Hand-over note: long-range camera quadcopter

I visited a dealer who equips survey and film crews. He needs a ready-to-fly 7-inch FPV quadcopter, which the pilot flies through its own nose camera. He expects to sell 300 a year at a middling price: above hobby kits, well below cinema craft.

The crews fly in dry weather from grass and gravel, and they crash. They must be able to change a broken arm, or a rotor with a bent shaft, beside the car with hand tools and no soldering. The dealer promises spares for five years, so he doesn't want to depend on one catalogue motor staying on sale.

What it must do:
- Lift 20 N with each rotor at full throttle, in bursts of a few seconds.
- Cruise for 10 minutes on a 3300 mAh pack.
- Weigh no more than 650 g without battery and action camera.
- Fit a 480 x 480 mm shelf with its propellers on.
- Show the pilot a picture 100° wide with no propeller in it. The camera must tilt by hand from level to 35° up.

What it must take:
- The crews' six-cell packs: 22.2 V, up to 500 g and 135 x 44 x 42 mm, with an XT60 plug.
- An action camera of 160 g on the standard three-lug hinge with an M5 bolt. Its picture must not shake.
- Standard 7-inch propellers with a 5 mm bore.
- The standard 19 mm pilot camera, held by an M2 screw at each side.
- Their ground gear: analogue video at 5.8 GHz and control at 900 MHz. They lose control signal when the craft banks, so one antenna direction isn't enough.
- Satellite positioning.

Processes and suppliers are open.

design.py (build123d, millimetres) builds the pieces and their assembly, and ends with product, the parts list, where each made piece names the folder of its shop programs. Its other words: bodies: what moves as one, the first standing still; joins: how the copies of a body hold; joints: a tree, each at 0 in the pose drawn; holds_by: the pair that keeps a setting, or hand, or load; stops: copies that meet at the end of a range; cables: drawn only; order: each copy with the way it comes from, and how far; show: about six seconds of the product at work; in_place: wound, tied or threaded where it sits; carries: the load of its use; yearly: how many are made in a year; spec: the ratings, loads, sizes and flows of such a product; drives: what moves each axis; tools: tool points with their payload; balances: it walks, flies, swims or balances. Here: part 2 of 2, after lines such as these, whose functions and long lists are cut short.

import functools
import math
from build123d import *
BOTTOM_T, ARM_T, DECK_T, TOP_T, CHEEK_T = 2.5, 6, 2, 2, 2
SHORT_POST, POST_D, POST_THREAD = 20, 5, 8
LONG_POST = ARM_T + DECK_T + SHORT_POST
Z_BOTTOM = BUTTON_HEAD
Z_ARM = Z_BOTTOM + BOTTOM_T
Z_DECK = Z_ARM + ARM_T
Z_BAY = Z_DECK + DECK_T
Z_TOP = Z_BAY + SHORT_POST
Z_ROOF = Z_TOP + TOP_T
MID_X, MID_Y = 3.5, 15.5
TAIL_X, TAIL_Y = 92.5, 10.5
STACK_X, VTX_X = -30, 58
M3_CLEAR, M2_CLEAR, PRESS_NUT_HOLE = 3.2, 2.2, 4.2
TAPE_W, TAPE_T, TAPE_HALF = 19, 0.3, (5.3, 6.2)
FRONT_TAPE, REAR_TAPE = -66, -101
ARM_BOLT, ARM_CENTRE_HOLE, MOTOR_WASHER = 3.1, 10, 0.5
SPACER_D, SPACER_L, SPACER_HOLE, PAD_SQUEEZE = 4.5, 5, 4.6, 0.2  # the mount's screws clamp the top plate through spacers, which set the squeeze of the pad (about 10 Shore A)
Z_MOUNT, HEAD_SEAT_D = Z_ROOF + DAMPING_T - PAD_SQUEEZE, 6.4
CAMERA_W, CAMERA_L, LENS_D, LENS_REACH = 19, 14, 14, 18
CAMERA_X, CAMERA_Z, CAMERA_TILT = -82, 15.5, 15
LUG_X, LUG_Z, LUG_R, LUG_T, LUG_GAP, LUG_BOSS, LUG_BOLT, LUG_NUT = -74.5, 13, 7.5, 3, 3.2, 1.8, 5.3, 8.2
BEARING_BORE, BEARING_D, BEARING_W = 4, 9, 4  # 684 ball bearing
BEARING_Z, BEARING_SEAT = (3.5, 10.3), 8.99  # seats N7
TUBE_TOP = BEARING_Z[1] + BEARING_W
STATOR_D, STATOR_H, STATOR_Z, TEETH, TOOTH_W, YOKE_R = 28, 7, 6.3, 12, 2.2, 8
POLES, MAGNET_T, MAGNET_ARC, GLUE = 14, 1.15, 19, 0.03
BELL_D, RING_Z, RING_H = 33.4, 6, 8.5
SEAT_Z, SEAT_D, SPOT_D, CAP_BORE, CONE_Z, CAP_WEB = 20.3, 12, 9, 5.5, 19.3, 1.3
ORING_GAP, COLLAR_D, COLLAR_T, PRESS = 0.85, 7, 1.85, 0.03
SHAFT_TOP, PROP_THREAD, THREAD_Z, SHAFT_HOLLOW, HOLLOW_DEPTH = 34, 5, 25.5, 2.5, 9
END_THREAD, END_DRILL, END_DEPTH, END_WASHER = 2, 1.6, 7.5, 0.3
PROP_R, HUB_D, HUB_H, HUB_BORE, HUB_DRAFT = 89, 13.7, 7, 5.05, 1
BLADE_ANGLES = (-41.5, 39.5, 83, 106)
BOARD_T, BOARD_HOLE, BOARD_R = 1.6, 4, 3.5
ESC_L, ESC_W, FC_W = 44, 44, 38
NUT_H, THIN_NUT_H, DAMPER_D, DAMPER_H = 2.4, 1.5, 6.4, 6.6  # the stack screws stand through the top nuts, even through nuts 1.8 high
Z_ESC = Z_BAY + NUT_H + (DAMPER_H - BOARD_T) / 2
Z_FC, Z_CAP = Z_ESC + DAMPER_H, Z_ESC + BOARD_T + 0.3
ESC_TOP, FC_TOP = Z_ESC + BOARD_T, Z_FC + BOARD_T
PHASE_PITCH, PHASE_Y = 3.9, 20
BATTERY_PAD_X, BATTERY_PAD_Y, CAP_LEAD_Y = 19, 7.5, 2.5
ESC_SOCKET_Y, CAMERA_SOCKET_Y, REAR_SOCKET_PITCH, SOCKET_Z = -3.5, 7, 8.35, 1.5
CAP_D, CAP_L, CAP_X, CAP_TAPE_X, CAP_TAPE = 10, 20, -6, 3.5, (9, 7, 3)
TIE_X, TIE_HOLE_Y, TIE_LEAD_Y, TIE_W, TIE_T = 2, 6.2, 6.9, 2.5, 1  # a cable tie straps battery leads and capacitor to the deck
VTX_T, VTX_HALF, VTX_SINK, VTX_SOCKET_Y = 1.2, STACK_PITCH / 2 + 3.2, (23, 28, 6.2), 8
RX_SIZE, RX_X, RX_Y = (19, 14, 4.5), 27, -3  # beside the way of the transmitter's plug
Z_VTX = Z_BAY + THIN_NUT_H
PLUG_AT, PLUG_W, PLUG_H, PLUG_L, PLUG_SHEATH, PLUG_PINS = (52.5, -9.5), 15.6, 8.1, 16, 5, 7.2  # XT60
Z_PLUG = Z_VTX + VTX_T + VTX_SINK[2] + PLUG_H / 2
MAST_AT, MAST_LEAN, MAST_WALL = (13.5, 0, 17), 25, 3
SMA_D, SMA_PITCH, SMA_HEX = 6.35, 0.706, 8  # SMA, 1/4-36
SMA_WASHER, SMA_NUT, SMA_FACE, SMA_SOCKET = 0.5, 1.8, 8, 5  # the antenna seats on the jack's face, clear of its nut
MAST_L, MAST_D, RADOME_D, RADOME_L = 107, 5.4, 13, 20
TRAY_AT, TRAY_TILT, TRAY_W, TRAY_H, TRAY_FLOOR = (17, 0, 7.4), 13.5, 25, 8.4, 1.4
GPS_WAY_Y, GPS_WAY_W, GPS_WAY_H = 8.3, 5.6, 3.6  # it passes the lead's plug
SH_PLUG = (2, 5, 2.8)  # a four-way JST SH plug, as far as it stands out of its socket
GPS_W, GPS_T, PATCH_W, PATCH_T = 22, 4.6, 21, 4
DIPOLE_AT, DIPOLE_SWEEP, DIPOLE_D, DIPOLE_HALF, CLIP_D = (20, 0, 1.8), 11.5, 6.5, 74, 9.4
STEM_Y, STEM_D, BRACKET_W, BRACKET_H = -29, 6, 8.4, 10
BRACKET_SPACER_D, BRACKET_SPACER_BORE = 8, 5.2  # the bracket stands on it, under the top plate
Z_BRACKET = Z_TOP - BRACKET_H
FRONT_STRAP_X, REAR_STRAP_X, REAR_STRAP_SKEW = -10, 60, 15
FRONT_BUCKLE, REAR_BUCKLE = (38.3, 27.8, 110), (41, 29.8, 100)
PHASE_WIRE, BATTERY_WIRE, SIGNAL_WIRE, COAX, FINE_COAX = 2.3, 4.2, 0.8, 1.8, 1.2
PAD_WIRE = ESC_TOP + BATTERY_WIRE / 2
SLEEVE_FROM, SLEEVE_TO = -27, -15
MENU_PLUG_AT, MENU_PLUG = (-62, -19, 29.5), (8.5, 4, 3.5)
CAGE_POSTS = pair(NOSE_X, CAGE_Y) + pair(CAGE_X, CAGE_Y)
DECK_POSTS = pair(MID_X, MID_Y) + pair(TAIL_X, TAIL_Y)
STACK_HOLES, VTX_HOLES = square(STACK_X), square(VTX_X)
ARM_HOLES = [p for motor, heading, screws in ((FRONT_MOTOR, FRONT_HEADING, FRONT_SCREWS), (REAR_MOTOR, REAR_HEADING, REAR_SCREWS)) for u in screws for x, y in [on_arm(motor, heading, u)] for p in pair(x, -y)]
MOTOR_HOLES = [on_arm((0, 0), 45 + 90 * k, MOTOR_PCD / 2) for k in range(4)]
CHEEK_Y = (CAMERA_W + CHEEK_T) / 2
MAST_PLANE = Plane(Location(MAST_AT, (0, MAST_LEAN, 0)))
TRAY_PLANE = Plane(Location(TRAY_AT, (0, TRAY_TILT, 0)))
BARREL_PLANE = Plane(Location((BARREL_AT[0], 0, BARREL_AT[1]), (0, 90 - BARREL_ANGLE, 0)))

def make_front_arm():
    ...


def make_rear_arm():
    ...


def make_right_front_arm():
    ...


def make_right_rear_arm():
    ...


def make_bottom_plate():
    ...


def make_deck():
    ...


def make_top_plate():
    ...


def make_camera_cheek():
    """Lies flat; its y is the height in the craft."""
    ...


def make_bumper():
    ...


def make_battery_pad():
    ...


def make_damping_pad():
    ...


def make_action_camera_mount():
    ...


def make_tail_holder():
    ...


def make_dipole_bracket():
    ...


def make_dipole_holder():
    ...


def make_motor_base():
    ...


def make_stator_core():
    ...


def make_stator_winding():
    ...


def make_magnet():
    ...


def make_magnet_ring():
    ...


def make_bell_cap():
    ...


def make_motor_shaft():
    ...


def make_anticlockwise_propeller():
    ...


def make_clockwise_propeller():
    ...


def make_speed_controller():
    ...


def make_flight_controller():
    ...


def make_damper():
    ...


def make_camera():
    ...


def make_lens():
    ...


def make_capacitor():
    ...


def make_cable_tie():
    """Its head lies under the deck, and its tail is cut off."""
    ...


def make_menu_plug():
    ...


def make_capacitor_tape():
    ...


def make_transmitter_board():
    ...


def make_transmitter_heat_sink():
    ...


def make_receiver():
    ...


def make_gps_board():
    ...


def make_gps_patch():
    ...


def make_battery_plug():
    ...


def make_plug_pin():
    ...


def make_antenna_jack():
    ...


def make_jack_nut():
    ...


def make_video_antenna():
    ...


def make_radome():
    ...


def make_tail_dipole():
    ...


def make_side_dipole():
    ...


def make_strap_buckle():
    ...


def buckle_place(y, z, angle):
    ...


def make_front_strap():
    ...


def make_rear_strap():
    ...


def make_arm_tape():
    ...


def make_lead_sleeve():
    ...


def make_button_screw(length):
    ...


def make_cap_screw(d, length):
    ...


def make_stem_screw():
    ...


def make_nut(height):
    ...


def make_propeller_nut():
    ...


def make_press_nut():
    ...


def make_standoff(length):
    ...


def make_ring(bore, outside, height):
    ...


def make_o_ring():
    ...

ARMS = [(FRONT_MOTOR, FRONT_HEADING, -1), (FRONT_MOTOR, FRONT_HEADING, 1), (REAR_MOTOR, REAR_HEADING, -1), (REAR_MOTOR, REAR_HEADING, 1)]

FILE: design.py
ROTORS = ["front left rotor", "front right rotor", "rear left rotor", "rear right rotor"]
SENSES = (1, -1, -1, 1)
MOTORS = [Location((x, -side * y, Z_DECK), (0, 0, -side * heading)) for (x, y), heading, side in ARMS]
BELLS = [Location(m.position, (0, 0, angle)) for m, angle in zip(MOTORS, BLADE_ANGLES)]
TAPES = (FRONT_TAPE, FRONT_TAPE, REAR_TAPE, REAR_TAPE)
FLIP = Rot(180, 0, 0)
TAIL = Pos(TAIL_X, 0, Z_BAY)
MAST, TRAY = TAIL * MAST_PLANE.location, TAIL * TRAY_PLANE.location
STEM = Pos(MID_X, STEM_Y, Z_BRACKET)
BARREL = STEM * BARREL_PLANE.location
CAMERA = Location((CAMERA_X, 0, CAMERA_Z), (0, CAMERA_TILT, 0))
PIVOTS = [CAMERA * Location((0, side * (CAMERA_W / 2 + CHEEK_T), 0), (-side * 90, 0, 0)) for side in (-1, 1)]
PLUG = Location((*PLUG_AT, Z_PLUG), (0, 180, 0))  # XT60: plus, the red lead, is on the square side, and minus on the bevelled side
FRONT_STRAP = Pos(FRONT_STRAP_X, 0, Z_TOP)
REAR_STRAP = Location((REAR_STRAP_X, 0, Z_TOP), (0, 0, REAR_STRAP_SKEW))

if __name__ == "__main__":
    cheek, spacer = make_camera_cheek(), make_ring(M3_CLEAR, SPACER_D, SPACER_L)
    long_post, short_post, bumper, damper = make_standoff(LONG_POST), make_standoff(SHORT_POST), make_bumper(), make_damper()
    base, core, winding, magnet = make_motor_base(), make_stator_core(), make_stator_winding(), make_magnet()
    ring, cap, shaft, o_ring = make_magnet_ring(), make_bell_cap(), make_motor_shaft(), make_o_ring()
    inner, outer, washer = make_ring(BEARING_BORE, 5.6, BEARING_W), make_ring(6, BEARING_D, BEARING_W), make_ring(M2_CLEAR, 5, END_WASHER)
    anticlockwise, clockwise, prop_nut = make_anticlockwise_propeller(), make_clockwise_propeller(), make_propeller_nut()
    m2_screw, motor_screw, nut, thin_nut, press_nut = make_cap_screw(2, 5), make_cap_screw(3, 10), make_nut(NUT_H), make_nut(THIN_NUT_H), make_press_nut()
    motor_washer = make_ring(M3_CLEAR, 7, MOTOR_WASHER)
    tape, sleeve, buckle, pin = make_arm_tape(), make_lead_sleeve(), make_strap_buckle(), make_plug_pin()
    assembly = Compound(children=[
        Pos(0, 0, Z_BOTTOM) * make_bottom_plate(),  # Bottom plate-1
        MOTORS[0] * Pos(0, 0, -ARM_T) * make_front_arm(),  # Front arm-1
        MOTORS[1] * Pos(0, 0, -ARM_T) * make_right_front_arm(),  # Right front arm-1
        MOTORS[2] * Pos(0, 0, -ARM_T) * make_rear_arm(),  # Rear arm-1
        MOTORS[3] * Pos(0, 0, -ARM_T) * make_right_rear_arm(),  # Right rear arm-1
        Pos(0, 0, Z_DECK) * make_deck(),  # Deck-1
        Pos(0, 0, Z_TOP) * make_top_plate(),  # Top plate-1
        *[Pos(x, y, Z_BAY) * press_nut for x, y in ARM_HOLES],  # Press nut
        *[Pos(x, y, Z_BOTTOM) * FLIP * make_button_screw(12) for x, y in ARM_HOLES],  # Arm screw
        *[Pos(x, y, Z_ARM) * long_post for x, y in CAGE_POSTS],  # Long standoff
        *[Pos(x, y, Z_BAY) * short_post for x, y in DECK_POSTS],  # Short standoff
        *[Pos(x, y, Z_ARM) * bumper for x, y in CAGE_POSTS],  # Bumper
        *[Pos(x, y, z) * FLIP * make_button_screw(8) for posts, z in ((CAGE_POSTS, Z_BOTTOM), (DECK_POSTS, Z_DECK)) for x, y in posts],  # Standoff screw
        *[Pos(x, y, Z_ROOF) * make_button_screw(8) for x, y in DECK_POSTS],  # Top screw
        *[Pos(x, y, Z_ROOF) * spacer for x, y in CAGE_POSTS],  # Mount spacer
        *[Pos(x, y, Z_ROOF + SPACER_L) * make_button_screw(14) for x, y in CAGE_POSTS],  # Mount screw
        Pos(0, 0, Z_ROOF) * make_battery_pad(),  # Battery pad-1
        Pos(0, 0, Z_ROOF) * make_damping_pad(),  # Damping pad-1
        Pos(0, 0, Z_MOUNT) * make_action_camera_mount(),  # Action camera mount-1
        *[Location((0, y + CHEEK_T / 2, 0), (90, 0, 0)) * cheek for y in (-CHEEK_Y, CHEEK_Y)],  # Camera cheek
        CAMERA * make_camera(),  # Camera-1
        CAMERA * Location((1 - LENS_REACH, 0, 0), (0, -90, 0)) * make_lens(),  # Lens-1
        *[pivot * m2_screw for pivot in PIVOTS],  # Camera screw
        Pos(*MENU_PLUG_AT) * make_menu_plug(),  # Menu plug-1
        *[m * base for m in MOTORS],  # Motor base
        *[m * Pos(x, y, -ARM_T - MOTOR_WASHER) * motor_washer for m in MOTORS for x, y in MOTOR_HOLES],  # Motor washer
        *[m * Pos(x, y, -ARM_T - MOTOR_WASHER) * FLIP * motor_screw for m in MOTORS for x, y in MOTOR_HOLES],  # Motor screw
        *[m * Pos(0, 0, STATOR_Z) * core for m in MOTORS],  # Stator core
        *[m * Pos(0, 0, STATOR_Z) * winding for m in MOTORS],  # Stator winding
        *[m * Pos(0, 0, z) * outer for m in MOTORS for z in BEARING_Z],  # Bearing outer ring
        *[m * Pos(0, 0, z) * inner for m in BELLS for z in BEARING_Z],  # Bearing inner ring
        *[m * shaft for m in BELLS],  # Motor shaft
        *[m * cap for m in BELLS],  # Bell cap
        *[m * Pos(0, 0, RING_Z) * ring for m in BELLS],  # Magnet ring
        *[m * Location((0, 0, STATOR_Z), (0, 0, 360 * k / POLES)) * magnet for m in BELLS for k in range(POLES)],  # Magnet
        *[m * Pos(0, 0, TUBE_TOP + ORING_GAP / 2) * o_ring for m in BELLS],  # Shaft O-ring
        *[m * Pos(0, 0, BEARING_Z[0] - END_WASHER) * washer for m in BELLS],  # Shaft washer
        *[m * Pos(0, 0, BEARING_Z[0] - END_WASHER) * FLIP * m2_screw for m in BELLS],  # Shaft screw
        *[m * Pos(0, 0, SEAT_Z) * anticlockwise for m, sense in zip(BELLS, SENSES) if sense > 0],  # Anticlockwise propeller
        *[m * Pos(0, 0, SEAT_Z) * clockwise for m, sense in zip(BELLS, SENSES) if sense < 0],  # Clockwise propeller
        *[m * Pos(0, 0, SEAT_Z + HUB_H) * prop_nut for m in BELLS],  # Propeller nut
        *[m * Pos(u, 0, -ARM_T) * tape for m, u in zip(MOTORS, TAPES)],  # Arm tape
        *[m * Pos(SLEEVE_FROM, 0, (PHASE_WIRE + 1.5) / 2) * sleeve for m in MOTORS],  # Lead sleeve
        *[Pos(x, y, Z_DECK) * FLIP * make_button_screw(20) for x, y in STACK_HOLES],  # Stack screw
        *[Pos(x, y, Z_BAY) * nut for x, y in STACK_HOLES],  # Stack nut
        *[Pos(x, y, Z_BAY + NUT_H + level * DAMPER_H) * damper for level in (0, 1) for x, y in STACK_HOLES],  # Damper
        *[Pos(x, y, z) * thin_nut for holes, z in ((STACK_HOLES, Z_BAY + NUT_H + 2 * DAMPER_H), (VTX_HOLES, Z_BAY), (VTX_HOLES, Z_VTX + VTX_T)) for x, y in holes],  # Thin nut
        Pos(STACK_X, 0, Z_ESC) * make_speed_controller(),  # Speed controller-1
        Pos(STACK_X, 0, Z_FC) * make_flight_controller(),  # Flight controller-1
        Pos(CAP_X, 0, Z_CAP) * make_capacitor(),  # Capacitor-1
        Pos(CAP_TAPE_X, 0, Z_BAY) * make_capacitor_tape(),  # Capacitor tape-1
        Pos(TIE_X, 0, 0) * make_cable_tie(),  # Cable tie-1
        *[Pos(x, y, Z_DECK) * FLIP * make_button_screw(8) for x, y in VTX_HOLES],  # Transmitter screw
        Pos(VTX_X, 0, Z_VTX) * make_transmitter_board(),  # Transmitter board-1
        Pos(VTX_X - 4.5, 0, Z_VTX + VTX_T) * make_transmitter_heat_sink(),  # Transmitter heat sink-1
        Pos(RX_X, RX_Y, Z_BAY) * make_receiver(),  # Receiver-1
        PLUG * make_battery_plug(),  # Battery plug-1
        *[PLUG * Location((-PLUG_SHEATH, y, 0), (0, 90, 0)) * pin for y in (-PLUG_PINS / 2, PLUG_PINS / 2)],  # Plug pin
        TAIL * make_tail_holder(),  # Tail holder-1
        TRAY * Pos(TRAY_W / 2, 0, TRAY_FLOOR) * make_gps_board(),  # GPS board-1
        TRAY * Pos(TRAY_W / 2, 0, TRAY_FLOOR + GPS_T) * make_gps_patch(),  # GPS patch-1
        MAST * make_antenna_jack(),  # Antenna jack-1
        MAST * make_ring(6.5, 10, SMA_WASHER),  # Jack washer-1
        MAST * Pos(0, 0, SMA_WASHER) * make_jack_nut(),  # Jack nut-1
        MAST * make_video_antenna(),  # Video antenna-1
        MAST * Pos(0, 0, MAST_L) * make_radome(),  # Radome-1
        TAIL * Location(DIPOLE_AT, (90, 0, 0)) * make_tail_dipole(),  # Tail dipole-1
        Pos(MID_X, -MID_Y, Z_BAY) * make_ring(BRACKET_SPACER_BORE, BRACKET_SPACER_D, Z_BRACKET - Z_BAY),  # Bracket spacer-1
        Pos(MID_X, -MID_Y, Z_BRACKET) * make_dipole_bracket(),  # Dipole bracket-1
        STEM * make_dipole_holder(),  # Dipole holder-1
        STEM * FLIP * make_stem_screw(),  # Stem screw-1
        BARREL * make_side_dipole(),  # Side dipole-1
        FRONT_STRAP * make_front_strap(),  # Front strap-1
        REAR_STRAP * make_rear_strap(),  # Rear strap-1
        FRONT_STRAP * buckle_place(*FRONT_BUCKLE) * buckle,  # Front buckle-1
        REAR_STRAP * buckle_place(*REAR_BUCKLE) * buckle,  # Rear buckle-1
    ])


# Leads, each along its way


def lead(d, colour, points, bodies=()):
    """A lead through the points; the first ones may ride on other bodies than the frame."""
    points = [Vector(*p) for p in points]
    steps = [(b - a).normalized() for a, b in zip(points, points[1:])]
    ways = [(a + b).normalized() for a, b in zip(steps[:1] + steps, steps + steps[-1:])]
    names = [*bodies, *["frame"] * len(points)]
    return {"d": d, "finish": colour + " rubber", "through": [[name, [round(v, 2) for v in p], [round(v, 3) for v in w]] for name, p, w in zip(names, points, ways)]}


def spot(place, *point):
    return tuple((place * Pos(*point)).position)


def phase_lead(k, strand):
    """From the winding, through the sleeve, plaited along the arm, under the tape, to its pad."""
    side, front, r = ARMS[k][2], k < 2, PHASE_WIRE / 2
    lane = (strand - 1) * PHASE_WIRE
    way = [(-10.5, lane, 3.3), (SLEEVE_TO + 0.5, lane, r + 0.8), (SLEEVE_FROM + 4, lane, r + 0.75), (SLEEVE_FROM - 0.5, lane, r + 0.75)]
    turns = 1 if front else 2
    start, end = SLEEVE_FROM - 2, TAPES[k] + 2
    for i in range(1, 8 * turns):
        phase = 2 * math.pi * (i / 8 + (strand - 1) / 3)
        rise = min(1, i / 2, (8 * turns - i) / 2)
        way.append((start + (end - start) * i / (8 * turns), 2.65 * math.sin(phase), r + 0.35 + rise * 0.75 * (1 + math.sin(2 * phase))))
    way += [(TAPES[k] + 0.5, lane, r + 0.1), (TAPES[k] - TAPE_W / 2, lane, r + 0.1), (TAPES[k] - TAPE_W - 0.5, lane, r + 0.1)]
    points = [spot(MOTORS[k], u, -side * v, z) for u, v, z in way]
    pad = STACK_X + PHASE_PITCH * (strand - 2.5 if front else strand + 0.5)
    top = Z_ESC + BOARD_T + r
    if front:
        rest = [(-41.3 + (PHASE_WIRE + 0.5) * (strand - 1), 30, Z_DECK + 5.5), (pad - 0.6, PHASE_Y + 3.5, top), (pad, PHASE_Y, top)]
    else:
        low = Z_DECK + 4 + 2.4 * strand
        rest = [(31 + 2.6 * strand, 26.5 - 1.6 * strand, Z_DECK + 3 + 1.6 * strand), (18, 21, low), (3, 21 + 0.8 * (2 - strand), low), (pad + 13, 26.5 - 1.2 * strand, (low + top) / 2 + 0.8), (pad + 5.5, 24.8 - 0.5 * strand, top), (pad + 2.2, PHASE_Y + 2.6, top), (pad, PHASE_Y, top)]
    return lead(PHASE_WIRE, "#17171a", points + [(x, side * y, z) for x, y, z in rest])


def battery_lead(side, colour, run, radius, crest):
    """About 120 long: from its pad, under the tie, aft beside the stowed plug, and in a half turn into the plug's rear."""
    pin = PLUG_AT[1] + side * PLUG_PINS / 2
    turn = [(TURN_X + radius * math.sin(a), pin + radius * (1 + math.cos(a)), Z_PLUG + crest * math.sin(a)) for k in range(7) for a in [k * math.pi / 6]]
    start = [(STACK_X + BATTERY_PAD_X, side * BATTERY_PAD_Y, PAD_WIRE), (-6, side * BATTERY_PAD_Y, PAD_WIRE), (TIE_X - 2, side * TIE_LEAD_Y, PAD_WIRE), (TIE_X + 5, side * TIE_LEAD_Y, PAD_WIRE)]
    return lead(BATTERY_WIRE, colour, start + run + [(TURN_X - 10, turn[0][1], Z_PLUG)] + turn + [(PLUG_REAR, pin, Z_PLUG)])


def harness(colours, points, bodies=()):
    """Signal wires side by side, at the 1 mm pitch of their JST SH plugs."""
    return [lead(SIGNAL_WIRE, colour, [(x, y + k - (len(colours) - 1) / 2, z) for x, y, z in points], bodies) for k, colour in enumerate(colours)]


ESC_FRONT, FC_FRONT, FC_BACK = STACK_X - ESC_L / 2, STACK_X - FC_W / 2, STACK_X + FC_W / 2
LOW_SOCKET, HIGH_SOCKET = ESC_TOP + SOCKET_Z, FC_TOP + SOCKET_Z
PLUG_REAR, RX_TOP, VTX_SOCKET_Z = PLUG_AT[0] + PLUG_SHEATH, Z_BAY + RX_SIZE[2], Z_VTX + VTX_T + 1.8
TURN_X, VTX_PLUG_X = PLUG_REAR + 4.5, VTX_X - VTX_HALF - SH_PLUG[0]
SERIAL = ("black", "red", "white", "green")  # colours from pin 1 on, which lies toward -y in the rear sockets and toward +y in the front ones
STACK_WIRES, CAMERA_WIRES = ("red", "black", "yellow", "green", "white", "white", "white", "white"), ("red", "black", "yellow")
LEADS = [
    *[phase_lead(k, strand) for k in range(4) for strand in range(3)],
    battery_lead(-1, "red", [(15, -6.6, 21.2), (23, -2.5, 22.6), (31, 5.5, 23.8), (41, 11.2, 24.7)], 12.6, -2),
    battery_lead(1, "black", [(14, 7.8, 21.2), (22, 11.6, 22.6), (31, 15.4, 24), (41, 17, 24.8)], 11.5, 2.6),
    *harness(STACK_WIRES[::-1], [(ESC_FRONT + 0.8, ESC_SOCKET_Y, LOW_SOCKET), (ESC_FRONT - 0.8, ESC_SOCKET_Y, LOW_SOCKET), (ESC_FRONT - 3.2, ESC_SOCKET_Y, LOW_SOCKET + 1), (ESC_FRONT - 4.1, ESC_SOCKET_Y, (LOW_SOCKET + HIGH_SOCKET) / 2), (ESC_FRONT - 3.2, ESC_SOCKET_Y, HIGH_SOCKET - 1), (ESC_FRONT - 0.8, ESC_SOCKET_Y, HIGH_SOCKET), (FC_FRONT + 0.8, ESC_SOCKET_Y, HIGH_SOCKET)]),
    *harness(CAMERA_WIRES[::-1], [spot(CAMERA, CAMERA_L / 2, 4, 3), spot(CAMERA, CAMERA_L / 2 + 3, 4, 3), (-68, 4.2, 14), (-63.5, 4.8, 13.5), (-60.5, 5.5, 17), (-59.5, 6.3, 22.5), (-56.5, CAMERA_SOCKET_Y, HIGH_SOCKET - 0.5), (-52, CAMERA_SOCKET_Y, HIGH_SOCKET), (FC_FRONT + 0.8, CAMERA_SOCKET_Y, HIGH_SOCKET)], ["camera"] * 2),  # it hangs slack for the camera's tilt
    lead(SIGNAL_WIRE, "white", [spot(CAMERA, CAMERA_L / 2, -5, 6), spot(CAMERA, CAMERA_L / 2 + 3, -5, 6), (-64, -5.5, 21), (-58.5, -7.5, 26), (-58.9, -10.8, 29.5), (-62.5, -13.5, 30.8), (-66.5, -16, 30.8), (-65.5, -18.6, 30), MENU_PLUG_AT], ["camera"] * 2),
    *harness(SERIAL, [(FC_BACK - 0.8, -REAR_SOCKET_PITCH, HIGH_SOCKET), (-6, -REAR_SOCKET_PITCH, HIGH_SOCKET), (8, -REAR_SOCKET_PITCH, HIGH_SOCKET), (20, -8, 26), (26.5, -7.5, 22), (28, -7.3, RX_TOP)]),
    *harness(("black", "red", "yellow", "blue"), [(FC_BACK - 0.8, -0.5, HIGH_SOCKET), (-6, -0.5, HIGH_SOCKET), (8, 0.3, HIGH_SOCKET), (16, 1.5, 25), (21, 4, 20.5), (27, 7, 17.7), (33, VTX_SOCKET_Y, VTX_SOCKET_Z), (VTX_PLUG_X, VTX_SOCKET_Y, VTX_SOCKET_Z)]),  # on the first four ways of a five-way plug
    lead(2, "#d9d9d9", [(FC_BACK - 0.8, REAR_SOCKET_PITCH, HIGH_SOCKET), (-6, REAR_SOCKET_PITCH, HIGH_SOCKET), (15, 7, 27.5), (32, 4.5, 28), (44, 4, 24.5), (55, 4, 22.4), (65, 4, 22.1), (71, 4, 19.8), (78, 4, 19.8), (88, 3.5, 22), (95, 4.6, 23.3), spot(TRAY, -9.5, GPS_WAY_Y - 1, 2.9), spot(TRAY, -5, GPS_WAY_Y, 3.2), spot(TRAY, -0.5, GPS_WAY_Y, 3.2)]),
    lead(COAX, "#9a9a9a", [(VTX_X + 16.6, 0, VTX_SOCKET_Z), (80, 0, VTX_SOCKET_Z), (89, 0, 14.8), (96, 0, 15.2), spot(MAST, -0.7, 0, -13), spot(MAST, 0, 0, -10)]),
    lead(FINE_COAX, "#9a9a9a", [(RX_X + 5, 0, RX_TOP), (35.5, 0.2, 19.3), (40, 0.4, 21.5), (46, 0.5, 21.9), (56, 0.5, 21.9), (65, -0.5, 21.8), (70, -3, 19.8), (80, -4, 16.8), (92, -3, 14), (100, -0.5, Z_BAY + DIPOLE_AT[2]), (104, 0, Z_BAY + DIPOLE_AT[2]), (TAIL_X + DIPOLE_AT[0] - DIPOLE_D / 2, 0, Z_BAY + DIPOLE_AT[2])]),
    lead(FINE_COAX, "#4a4a4a", [(RX_X, RX_Y - RX_SIZE[1] / 2, RX_TOP - 1.3), (25.5, -12.8, 16), (22, -15.5, 18.5), (15, -20.5, 24), (10.5, -23, 30), (7, -23.8, 37), (1.8, -25.2, 43), (-0.5, -27.6, 48), (-1.4, -28.7, 51), spot(BARREL, 6.3, 0, -0.6), spot(BARREL, DIPOLE_D / 2, 0, 0)]),
]


def copies(name, count, first=1):
    return [f"{name}-{n}" for n in range(first, first + count)]


def made(name, material, finish, **more):
    return {name: {"folder": name.lower().replace(" ", "_"), "material": material, "finish": finish, **more}}


def bought(name, unit, finish, material, grams, **more):
    return {name: {"bought": unit, "finish": finish, "material": material, "grams": grams, **more}}


def thread(male, d, pitch, start, end):
    return {"male": male, "d": d, "pitch": pitch, "from": start, "to": end}


def standoff(name, length, grams):
    ends = [thread(False, 3, 0.5, [0, 0, 0], [0, 0, POST_THREAD]), thread(False, 3, 0.5, [0, 0, length], [0, 0, length - POST_THREAD])]
    return bought(name, f"round aluminium standoff M3 x {length}, 5 across, female both ends", ANODISED, "aluminium", grams, threads=ends)


def put(names, way=(0, 0, 1), travel=40):
    return {"put": [names] if isinstance(names, str) else names, "from": [round(v, 4) for v in way], "travel": travel}


def rotor_copies(n):
    hand = "Anticlockwise" if SENSES[n - 1] > 0 else "Clockwise"
    return [f"{hand} propeller-{(n + 1) // 2}", *[f"{name}-{n}" for name in ("Motor shaft", "Bell cap", "Magnet ring", "Shaft O-ring", "Shaft washer", "Shaft screw", "Propeller nut")], *copies("Bearing inner ring", 2, 2 * n - 1), *copies("Magnet", POLES, POLES * (n - 1) + 1)]


def motor_joins(n):
    joins = [[f"Stator core-{n}", f"Motor base-{n}", "glue"], [f"Bell cap-{n}", f"Motor shaft-{n}", "press"], [f"Magnet ring-{n}", f"Bell cap-{n}", "press"]]  # the comb's teeth, glued between the magnets, key the ring too
    joins += [[f"Bearing outer ring-{k}", f"Motor base-{n}", "press"] for k in (2 * n - 1, 2 * n)]
    joins += [[f"Bearing inner ring-{k}", f"Motor shaft-{n}", "press"] for k in (2 * n - 1, 2 * n)]  # a push fit that a hand parts, nipped between end washer and O-ring
    joins += [[f"Shaft screw-{n}", f"Motor shaft-{n}", "glue"], *[[screw, f"Motor base-{n}", "glue"] for screw in copies("Motor screw", 4, 4 * n - 3)]]  # thread locker
    return joins + [[magnet, f"Magnet ring-{n}", "glue"] for magnet in copies("Magnet", POLES, POLES * (n - 1) + 1)]


def motor_steps(n):
    """The magnets go in together from a ring jig. Each finished bell is spun on the balancer and trimmed to G6.3 with epoxy putty inside the cap, which is not drawn"""
    bell = [put(f"Bell cap-{n}"), put(f"Motor shaft-{n}", DOWN), put(f"Magnet ring-{n}", DOWN), put(copies("Magnet", POLES, POLES * (n - 1) + 1), DOWN), put(f"Shaft O-ring-{n}", DOWN)]
    lower, upper = (put([f"Bearing outer ring-{k}", f"Bearing inner ring-{k}"], way) for k, way in ((2 * n - 1, DOWN), (2 * n, UP)))
    # A tube anvil backs the upper inner ring through the empty lower seat while the bell goes in. The base is then screwed to a jig plate,
    # and a flat drift pushes the lower bearing home by both its rings, against a stop on the shaft's top: no force passes through the balls.
    motor = [put(f"Motor base-{n}"), upper, put([f"Stator core-{n}", f"Stator winding-{n}"]), put(f"@bell {n}"), lower, put(f"Shaft washer-{n}", DOWN), put(f"Shaft screw-{n}", DOWN)]
    return [{"group": f"bell {n}", "steps": bell}, {"group": f"motor {n}", "steps": motor}, put(f"@motor {n}"), put(copies("Motor washer", 4, 4 * n - 3), DOWN), put(copies("Motor screw", 4, 4 * n - 3), DOWN)]


def board_steps(name, first):
    return [{"group": name.lower(), "steps": [put(f"{name}-1"), put(copies("Damper", 4, first), travel=10)]}, put("@" + name.lower())]


UP, DOWN = (0, 0, 1), (0, 0, -1)
MAST_WAY, TRAY_UP, BARREL_WAY = MAST_PLANE.z_dir, TRAY_PLANE.z_dir, BARREL_PLANE.z_dir
LAMINATE, PLATE_ALLOY, ARM_ALLOY, PRINT = "phenolic laminate", "aluminium 6061-T6", "aluminium 7075-T6", "PA12"
MATT_BLACK, ANODISED, BLACK, GUNMETAL, SMOKE = "#1d1d1f plastic", "#1d1d1f metal", "#202022 plastic", "#77736e metal", "#505053 plastic"
ARM_NAMES = ("Front arm", "Right front arm", "Rear arm", "Right rear arm")
STATOR = "wound brushless motor stator 2807, 12 slots, 1300 rpm/V, 25 V 42 A"
CAMERA_UNIT, VTX_UNIT, GPS_UNIT = "low-light FPV camera 19 mm, 5 V 0.6 W", "video transmitter 5.8 GHz 1 W, 9 V 4 W", "GPS module M10 with patch antenna, 5 V 0.2 W"
STRAP_UNIT, PLUG_UNIT, ANTENNA_UNIT = "hook-and-loop battery strap 20 x 250 with buckle", "XT60 male plug 60 A", "circularly polarised antenna 5.8 GHz, SMA"
TILT_RANGE = (-20, 41)
RPM = 21500

product = {
    "name": "7-inch FPV quadcopter",
    "yearly": 300,
    "pieces": {
        **{k: v for name in ARM_NAMES for k, v in made(name, ARM_ALLOY, ANODISED).items()},
        **made("Bottom plate", PLATE_ALLOY, ANODISED),
        **made("Deck", PLATE_ALLOY, ANODISED),
        **made("Top plate", LAMINATE, MATT_BLACK),

        **made("Camera cheek", LAMINATE, MATT_BLACK),
        **made("Bumper", "TPU", BLACK),
        **made("Action camera mount", PRINT, BLACK),
        **made("Tail holder", PRINT, BLACK),
        **made("Dipole bracket", PRINT, "#dcc65e plastic"),
        **made("Dipole holder", PRINT, "#d4ec3c plastic"),
        **made("Battery pad", "rubber", "#232323 rubber"),
        **made("Damping pad", "silicone", "#9c9ca6 rubber"),
        **made("Motor base", "aluminium 7075-T6", GUNMETAL),
        **made("Bell cap", "aluminium 7075-T6", GUNMETAL),
        **made("Magnet ring", "free-cutting steel 11SMnPb30", GUNMETAL),
        **made("Motor shaft", "stainless steel 420", "stainless steel"),
        **made("Speed controller", "FR4", "black plastic"),
        **made("Flight controller", "FR4", "black plastic"),
        **bought("Anticlockwise propeller", "two-blade propeller 7 x 4.2, 5 mm bore, anticlockwise", SMOKE, "PC", 5.1),
        **bought("Clockwise propeller", "two-blade propeller 7 x 4.2, 5 mm bore, clockwise", SMOKE, "PC", 5.1),
        **standoff("Long standoff", LONG_POST, 1.1),
        **standoff("Short standoff", SHORT_POST, 0.8),
        **bought("Mount spacer", "round spacer 4.5 x 3.2 x 5", ANODISED, "aluminium", 0.1),
        **bought("Bracket spacer", "round nylon spacer 8 x 5.2 x 10", BLACK, "PA6", 0.3),
        **bought("Stator core", STATOR, "#30362f paint", "electrical steel", 15),
        **bought("Stator winding", STATOR, "copper", "copper", 8),
        **bought("Magnet", "arc magnet N52H 7 x 5 x 1.15", "nickel", "neodymium", 0.3),
        "Bearing outer ring": {"bought": "BEARING 684"},
        "Bearing inner ring": {"bought": "BEARING 684"},
        "Shaft O-ring": {"bought": "ORING 4x1"},
        "Shaft washer": {"bought": "ISO7089 M2"},
        "Shaft screw": {"bought": "ISO4762 M2x5"},
        "Camera screw": {"bought": "ISO4762 M2x5", "finish": "blackened steel"},
        "Motor screw": {"bought": "ISO4762 M3x10", "finish": "blackened steel"},
        "Motor washer": {"bought": "ISO7089 M3", "finish": "blackened steel"},  # it keeps the screw's tip inside the foot, 1 short of the winding
        "Arm screw": {"bought": "ISO7380 M3x12", "finish": "blackened steel"},
        "Standoff screw": {"bought": "ISO7380 M3x8", "finish": "blackened steel"},
        "Transmitter screw": {"bought": "ISO7380 M3x8", "finish": "blackened steel"},
        "Top screw": {"bought": "ISO7380 M3x8", "finish": "stainless steel"},
        "Mount screw": {"bought": "ISO7380 M3x14", "finish": "stainless steel"},
        "Stack screw": {"bought": "ISO7380 M3x20", "finish": "blackened steel"},
        "Stem screw": {"bought": "TAPPING 2.2x6.5", "finish": "blackened steel"},
        "Press nut": {"bought": "CLINCH M3"},
        "Stack nut": {"bought": "ISO4032 M3", "finish": "blackened steel"},
        "Thin nut": {"bought": "ISO4035 M3", "finish": "blackened steel"},
        **bought("Propeller nut", "low flanged nylon-insert lock nut M5, 6.1 high", "zinc steel", "steel", 1.3, threads=[thread(False, PROP_THREAD, 0.8, [0, 0, 0], [0, 0, 6.1])]),
        **bought("Damper", "silicone damping grommet M3 x 6.6", "#5d8fb0 rubber", "silicone", 0.13),
        **bought("Camera", CAMERA_UNIT, BLACK, "ABS", 8, threads=[thread(False, 2, 0.4, [0, side * CAMERA_W / 2, 0], [0, side * (CAMERA_W / 2 - 4), 0]) for side in (1, -1)]),
        **bought("Lens", CAMERA_UNIT, "#141a2a plastic", "glass", 0.2),
        **bought("Menu plug", "two-way JST plug for the camera's menu keypad", "white plastic", "PA6", 0.1),
        **bought("Cable tie", "cable tie 2.5 x 100", BLACK, "PA6", 0.2),
        **bought("Capacitor", "low-ESR electrolytic capacitor 1000 uF 35 V, 10 x 20", "black plastic", "aluminium", 2.8),
        **bought("Capacitor tape", "double-sided foam tape 3 mm", "#3a3a3c foam", "foam", 0.05),
        **bought("Transmitter board", VTX_UNIT, "black plastic", "FR4", 4),
        **bought("Transmitter heat sink", VTX_UNIT, "#7d1f26 metal", "aluminium", 7),
        **bought("Receiver", "diversity radio receiver 900 MHz, 5 V 0.5 W", "black plastic", "FR4", 2),
        **bought("GPS board", GPS_UNIT, "#8d8d8d metal", "FR4", 3),
        **bought("GPS patch", GPS_UNIT, "#c9bab4 plastic", "ceramic", 5),
        **bought("Battery plug", PLUG_UNIT, "#e3c545 plastic", "PA6", 1.6),
        **bought("Plug pin", PLUG_UNIT, "brass", "brass", 1),
        **bought("Antenna jack", "SMA bulkhead jack on an MMCX lead", "brass", "brass", 2.5, threads=[thread(True, SMA_D, SMA_PITCH, [0, 0, -MAST_WALL], [0, 0, SMA_FACE])]),
        **bought("Jack washer", "toothed lock washer 1/4 inch", "blackened steel", "steel", 0.15),
        **bought("Jack nut", "SMA bulkhead nut 1/4-36", "#2a2a2c metal", "brass", 0.35, threads=[thread(False, SMA_D, SMA_PITCH, [0, 0, 0], [0, 0, SMA_NUT])]),
        **bought("Video antenna", ANTENNA_UNIT, "#1b1b1c rubber", "brass and PVC", 9, threads=[thread(False, SMA_D, SMA_PITCH, [0, 0, SMA_FACE - SMA_SOCKET], [0, 0, SMA_FACE])]),
        **bought("Radome", ANTENNA_UNIT, "#9e2a30 plastic", "PC", 2.5),
        **bought("Tail dipole", "T dipole antenna 900 MHz", BLACK, "TPE", 3.4),
        **bought("Side dipole", "T dipole antenna 900 MHz, straight", BLACK, "TPE", 3.4),
        **bought("Front strap", STRAP_UNIT, "#18181b fabric", "fabric", 4),
        **bought("Rear strap", STRAP_UNIT, "#18181b fabric", "fabric", 4),
        **bought("Front buckle", STRAP_UNIT, "stainless steel", "steel", 1),
        **bought("Rear buckle", STRAP_UNIT, "stainless steel", "steel", 1),
        **bought("Arm tape", "cloth tape 19 mm", "#222224 fabric", "fabric", 0.3),
        **bought("Lead sleeve", "heat-shrink sleeve 8 mm", "#222224 rubber", "rubber", 0.2),
    },
    "bodies": {
        "frame": ["Bottom plate-1"],
        "camera": ["Camera-1", "Lens-1", *copies("Camera screw", 2)],
        **{name: rotor_copies(n) for n, name in enumerate(ROTORS, 1)},
    },
    "joins": [
        *[[nut, "Deck-1", "press"] for nut in copies("Press nut", 8)],
        *[[f"Bumper-{n}", f"Long standoff-{n}", "press"] for n in range(1, 5)],
        *[join for n in range(1, 5) for join in motor_joins(n)],
        *[[tape, f"{name}-1", "glue"] for tape, name in zip(copies("Arm tape", 4), ARM_NAMES)],
        ["Battery pad-1", "Top plate-1", "glue"],
        ["Receiver-1", "Deck-1", "glue"],  # double-sided tape, not drawn
        ["GPS board-1", "Tail holder-1", "glue"],  # double-sided tape, not drawn
        *[["Capacitor tape-1", other, "glue"] for other in ("Deck-1", "Capacitor-1")],
        *[[f"Thin nut-{n}", f"Stack screw-{n}", "glue"] for n in range(1, 5)],  # thread locker, as soft dampers give these nuts no preload
        *[[screw, "Camera-1", "glue"] for screw in copies("Camera screw", 2)],  # weak thread locker, so that the screws turn with the camera
        *[["Tail holder-1", f"Short standoff-{n}", "press"] for n in (3, 4)],
        ["Tail dipole-1", "Tail holder-1", "snap"],
        ["Dipole bracket-1", "Short standoff-1", "press"],
        ["Side dipole-1", "Dipole holder-1", "press"],
        ["Capacitor-1", "Speed controller-1", "solder"],
        *[["Cable tie-1", other, "tie"] for other in ("Deck-1", "Capacitor-1")],
        ["Battery plug-1", "Transmitter heat sink-1", "rests"],  # stowed there; for flight it is drawn out at the side and mated on the battery, its slack under the rear strap
        *[[f"{end} strap-1", "Top plate-1", "tie"] for end in ("Front", "Rear")],  # looped round the plate and closed by hook and loop, with the spare tail not drawn
    ],
    "joints": [
        *[{"name": name, "type": "hinge", "on": "frame", "moves": name, "at": spot(m, 0, 0, STATOR_Z), "axis": [0, 0, sense]} for name, m, sense in zip(ROTORS, MOTORS, SENSES)],
        {"name": "camera tilt", "type": "hinge", "on": "frame", "moves": "camera", "at": [CAMERA_X, 0, CAMERA_Z], "axis": [0, 1, 0], "range": [angle - CAMERA_TILT for angle in TILT_RANGE], "holds_by": ["Camera screw-1", "Camera cheek-1"]},
    ],
    "stops": [{"joint": "camera tilt", "at": angle - CAMERA_TILT, "between": ["Camera-1", plate]} for angle, plate in zip(TILT_RANGE, ("Bottom plate-1", "Top plate-1"))],
    "drives": [{"joint": name, "by": [f"Stator core-{n}", f"Magnet ring-{n}"], "rated": 0.15, "peak": 0.3, "speed": RPM * 6, "brake": False} for n, name in enumerate(ROTORS, 1)],
    "tools": [{"on": "Action camera mount-1", "at": [LUG_X, 0, Z_MOUNT + LUG_Z], "payload_kg": 0.16}],
    "balances": True,
    "carries": [{"on": ["Battery pad-1"], "newtons": 35}],  # a 500 g battery at the 7 g of full thrust
    # Rails. Battery: 6S pack at the XT60, 22.2 V (25.2 full), on two 12 AWG leads to the speed controller: 12 A cruising, 60 A sustained, up to 168 A in bursts of seconds.
    #   Speed controller: four three-phase bridges of 40 V switches, one a motor, 21 A rated and 42 A peak, on three 18 AWG leads each; a TVS clamps the rail; 10 V for its gate drivers, 3.3 V for its controllers.
    #   Flight controller: battery, current signal, four DShot signals and a spare wire on the eight-wire harness; it makes 9 V 1 A, 5 V 1 A and 3.3 V.
    #   9 V: video transmitter, 0.45 A, four wires, from the only five-way socket. 5 V: camera 0.12 A, three wires; receiver 0.1 A, four wires; GPS 0.04 A, four-core lead.
    #   Coaxial leads: transmitter to the mast, receiver to each dipole. No brakes, encoders or fuse, as on all such craft; the radio's arming switch stops the motors, the plug cuts all power.
    "cables": LEADS,
    "order": [
        put("Deck-1"),
        put(copies("Press nut", 8)),
        put(copies("Short standoff", 4)),
        put(copies("Standoff screw", 4, 5) + copies("Stack screw", 4) + copies("Transmitter screw", 4), DOWN),
        put(copies("Stack nut", 4) + copies("Thin nut", 4, 5)),
        *[put(f"{name}-1", DOWN) for name in ARM_NAMES],  # the deck lies upside down in a nest, whose pins take each arm by its motor holes
        put("Bottom plate-1", DOWN),
        put(copies("Arm screw", 8), DOWN),
        put(copies("Long standoff", 4)),
        put(copies("Standoff screw", 4), DOWN),
        put(copies("Bumper", 4)),
        *[step for n in range(1, 5) for step in motor_steps(n)],
        *[put(f"Lead sleeve-{n}") for n in range(1, 5)],  # slid along the motor's leads before they are soldered
        *board_steps("Speed controller", 1),
        put("Capacitor tape-1"),
        put("Capacitor-1"),
        {"put": ["Cable tie-1"], "in_place": "tied"},
        {"put": copies("Arm tape", 4), "in_place": "wound"},
        *board_steps("Flight controller", 5),
        put(copies("Thin nut", 4)),
        put(["Transmitter board-1", "Transmitter heat sink-1"]),
        put(copies("Thin nut", 4, 9)),
        put("Receiver-1"),
        put(["Battery plug-1", *copies("Plug pin", 2)]),
        {"group": "camera cage", "steps": [put(["Camera-1", "Lens-1"]), put("Camera cheek-1", (0, -1, 0)), put("Camera cheek-2", (0, 1, 0)), put("Camera screw-1", (0, -1, 0)), put("Camera screw-2", (0, 1, 0))]},
        put("@camera cage"),
        put("Menu plug-1", (0, -1, 0)),
        {"group": "tail", "steps": [put("Tail holder-1"), put("Antenna jack-1", -MAST_WAY), put("Jack washer-1", MAST_WAY), put("Jack nut-1", MAST_WAY), put(["GPS board-1", "GPS patch-1"], TRAY_UP), put("Tail dipole-1", DOWN)]},
        put("@tail"),
        put("Bracket spacer-1"),
        put("Dipole bracket-1"),
        put("Top plate-1"),
        put(copies("Top screw", 4)),
        put("Battery pad-1"),
        put("Damping pad-1"),
        put("Action camera mount-1"),
        put(copies("Mount spacer", 4)),
        put(copies("Mount screw", 4)),
        put(["Video antenna-1", "Radome-1"], MAST_WAY),
        {"put": ["Front strap-1", "Front buckle-1"], "in_place": "threaded"},
        {"put": ["Rear strap-1", "Rear buckle-1"], "in_place": "threaded"},
        {"group": "side antenna", "steps": [put("Dipole holder-1"), put("Side dipole-1", -BARREL_WAY, 100)]},
        put("@side antenna"),
        put("Stem screw-1", DOWN),
        put(copies("Anticlockwise propeller", 2) + copies("Clockwise propeller", 2)),
        put(copies("Propeller nut", 4)),
    ],
    "show": [
        {"move": {"camera tilt": 20}, "seconds": 0.8},
        {"move": {"camera tilt": -10}, "seconds": 0.7},
        {"move": {"camera tilt": 10, **{name: 360 for name in ROTORS}}, "seconds": 1.5},
        {"move": {name: 2520 for name in ROTORS}, "seconds": 3, "steady": True},
    ],
    "spec": {
        "grams": 500,
        "volts": 22.2,
        "watts": 270,
        "loads": [{"on": f"Propeller nut-{n}", "newtons": 20, "way": [0, 0, 1]} for n in (1, 3)],  # front and rear; the right side mirrors the left
    },
}
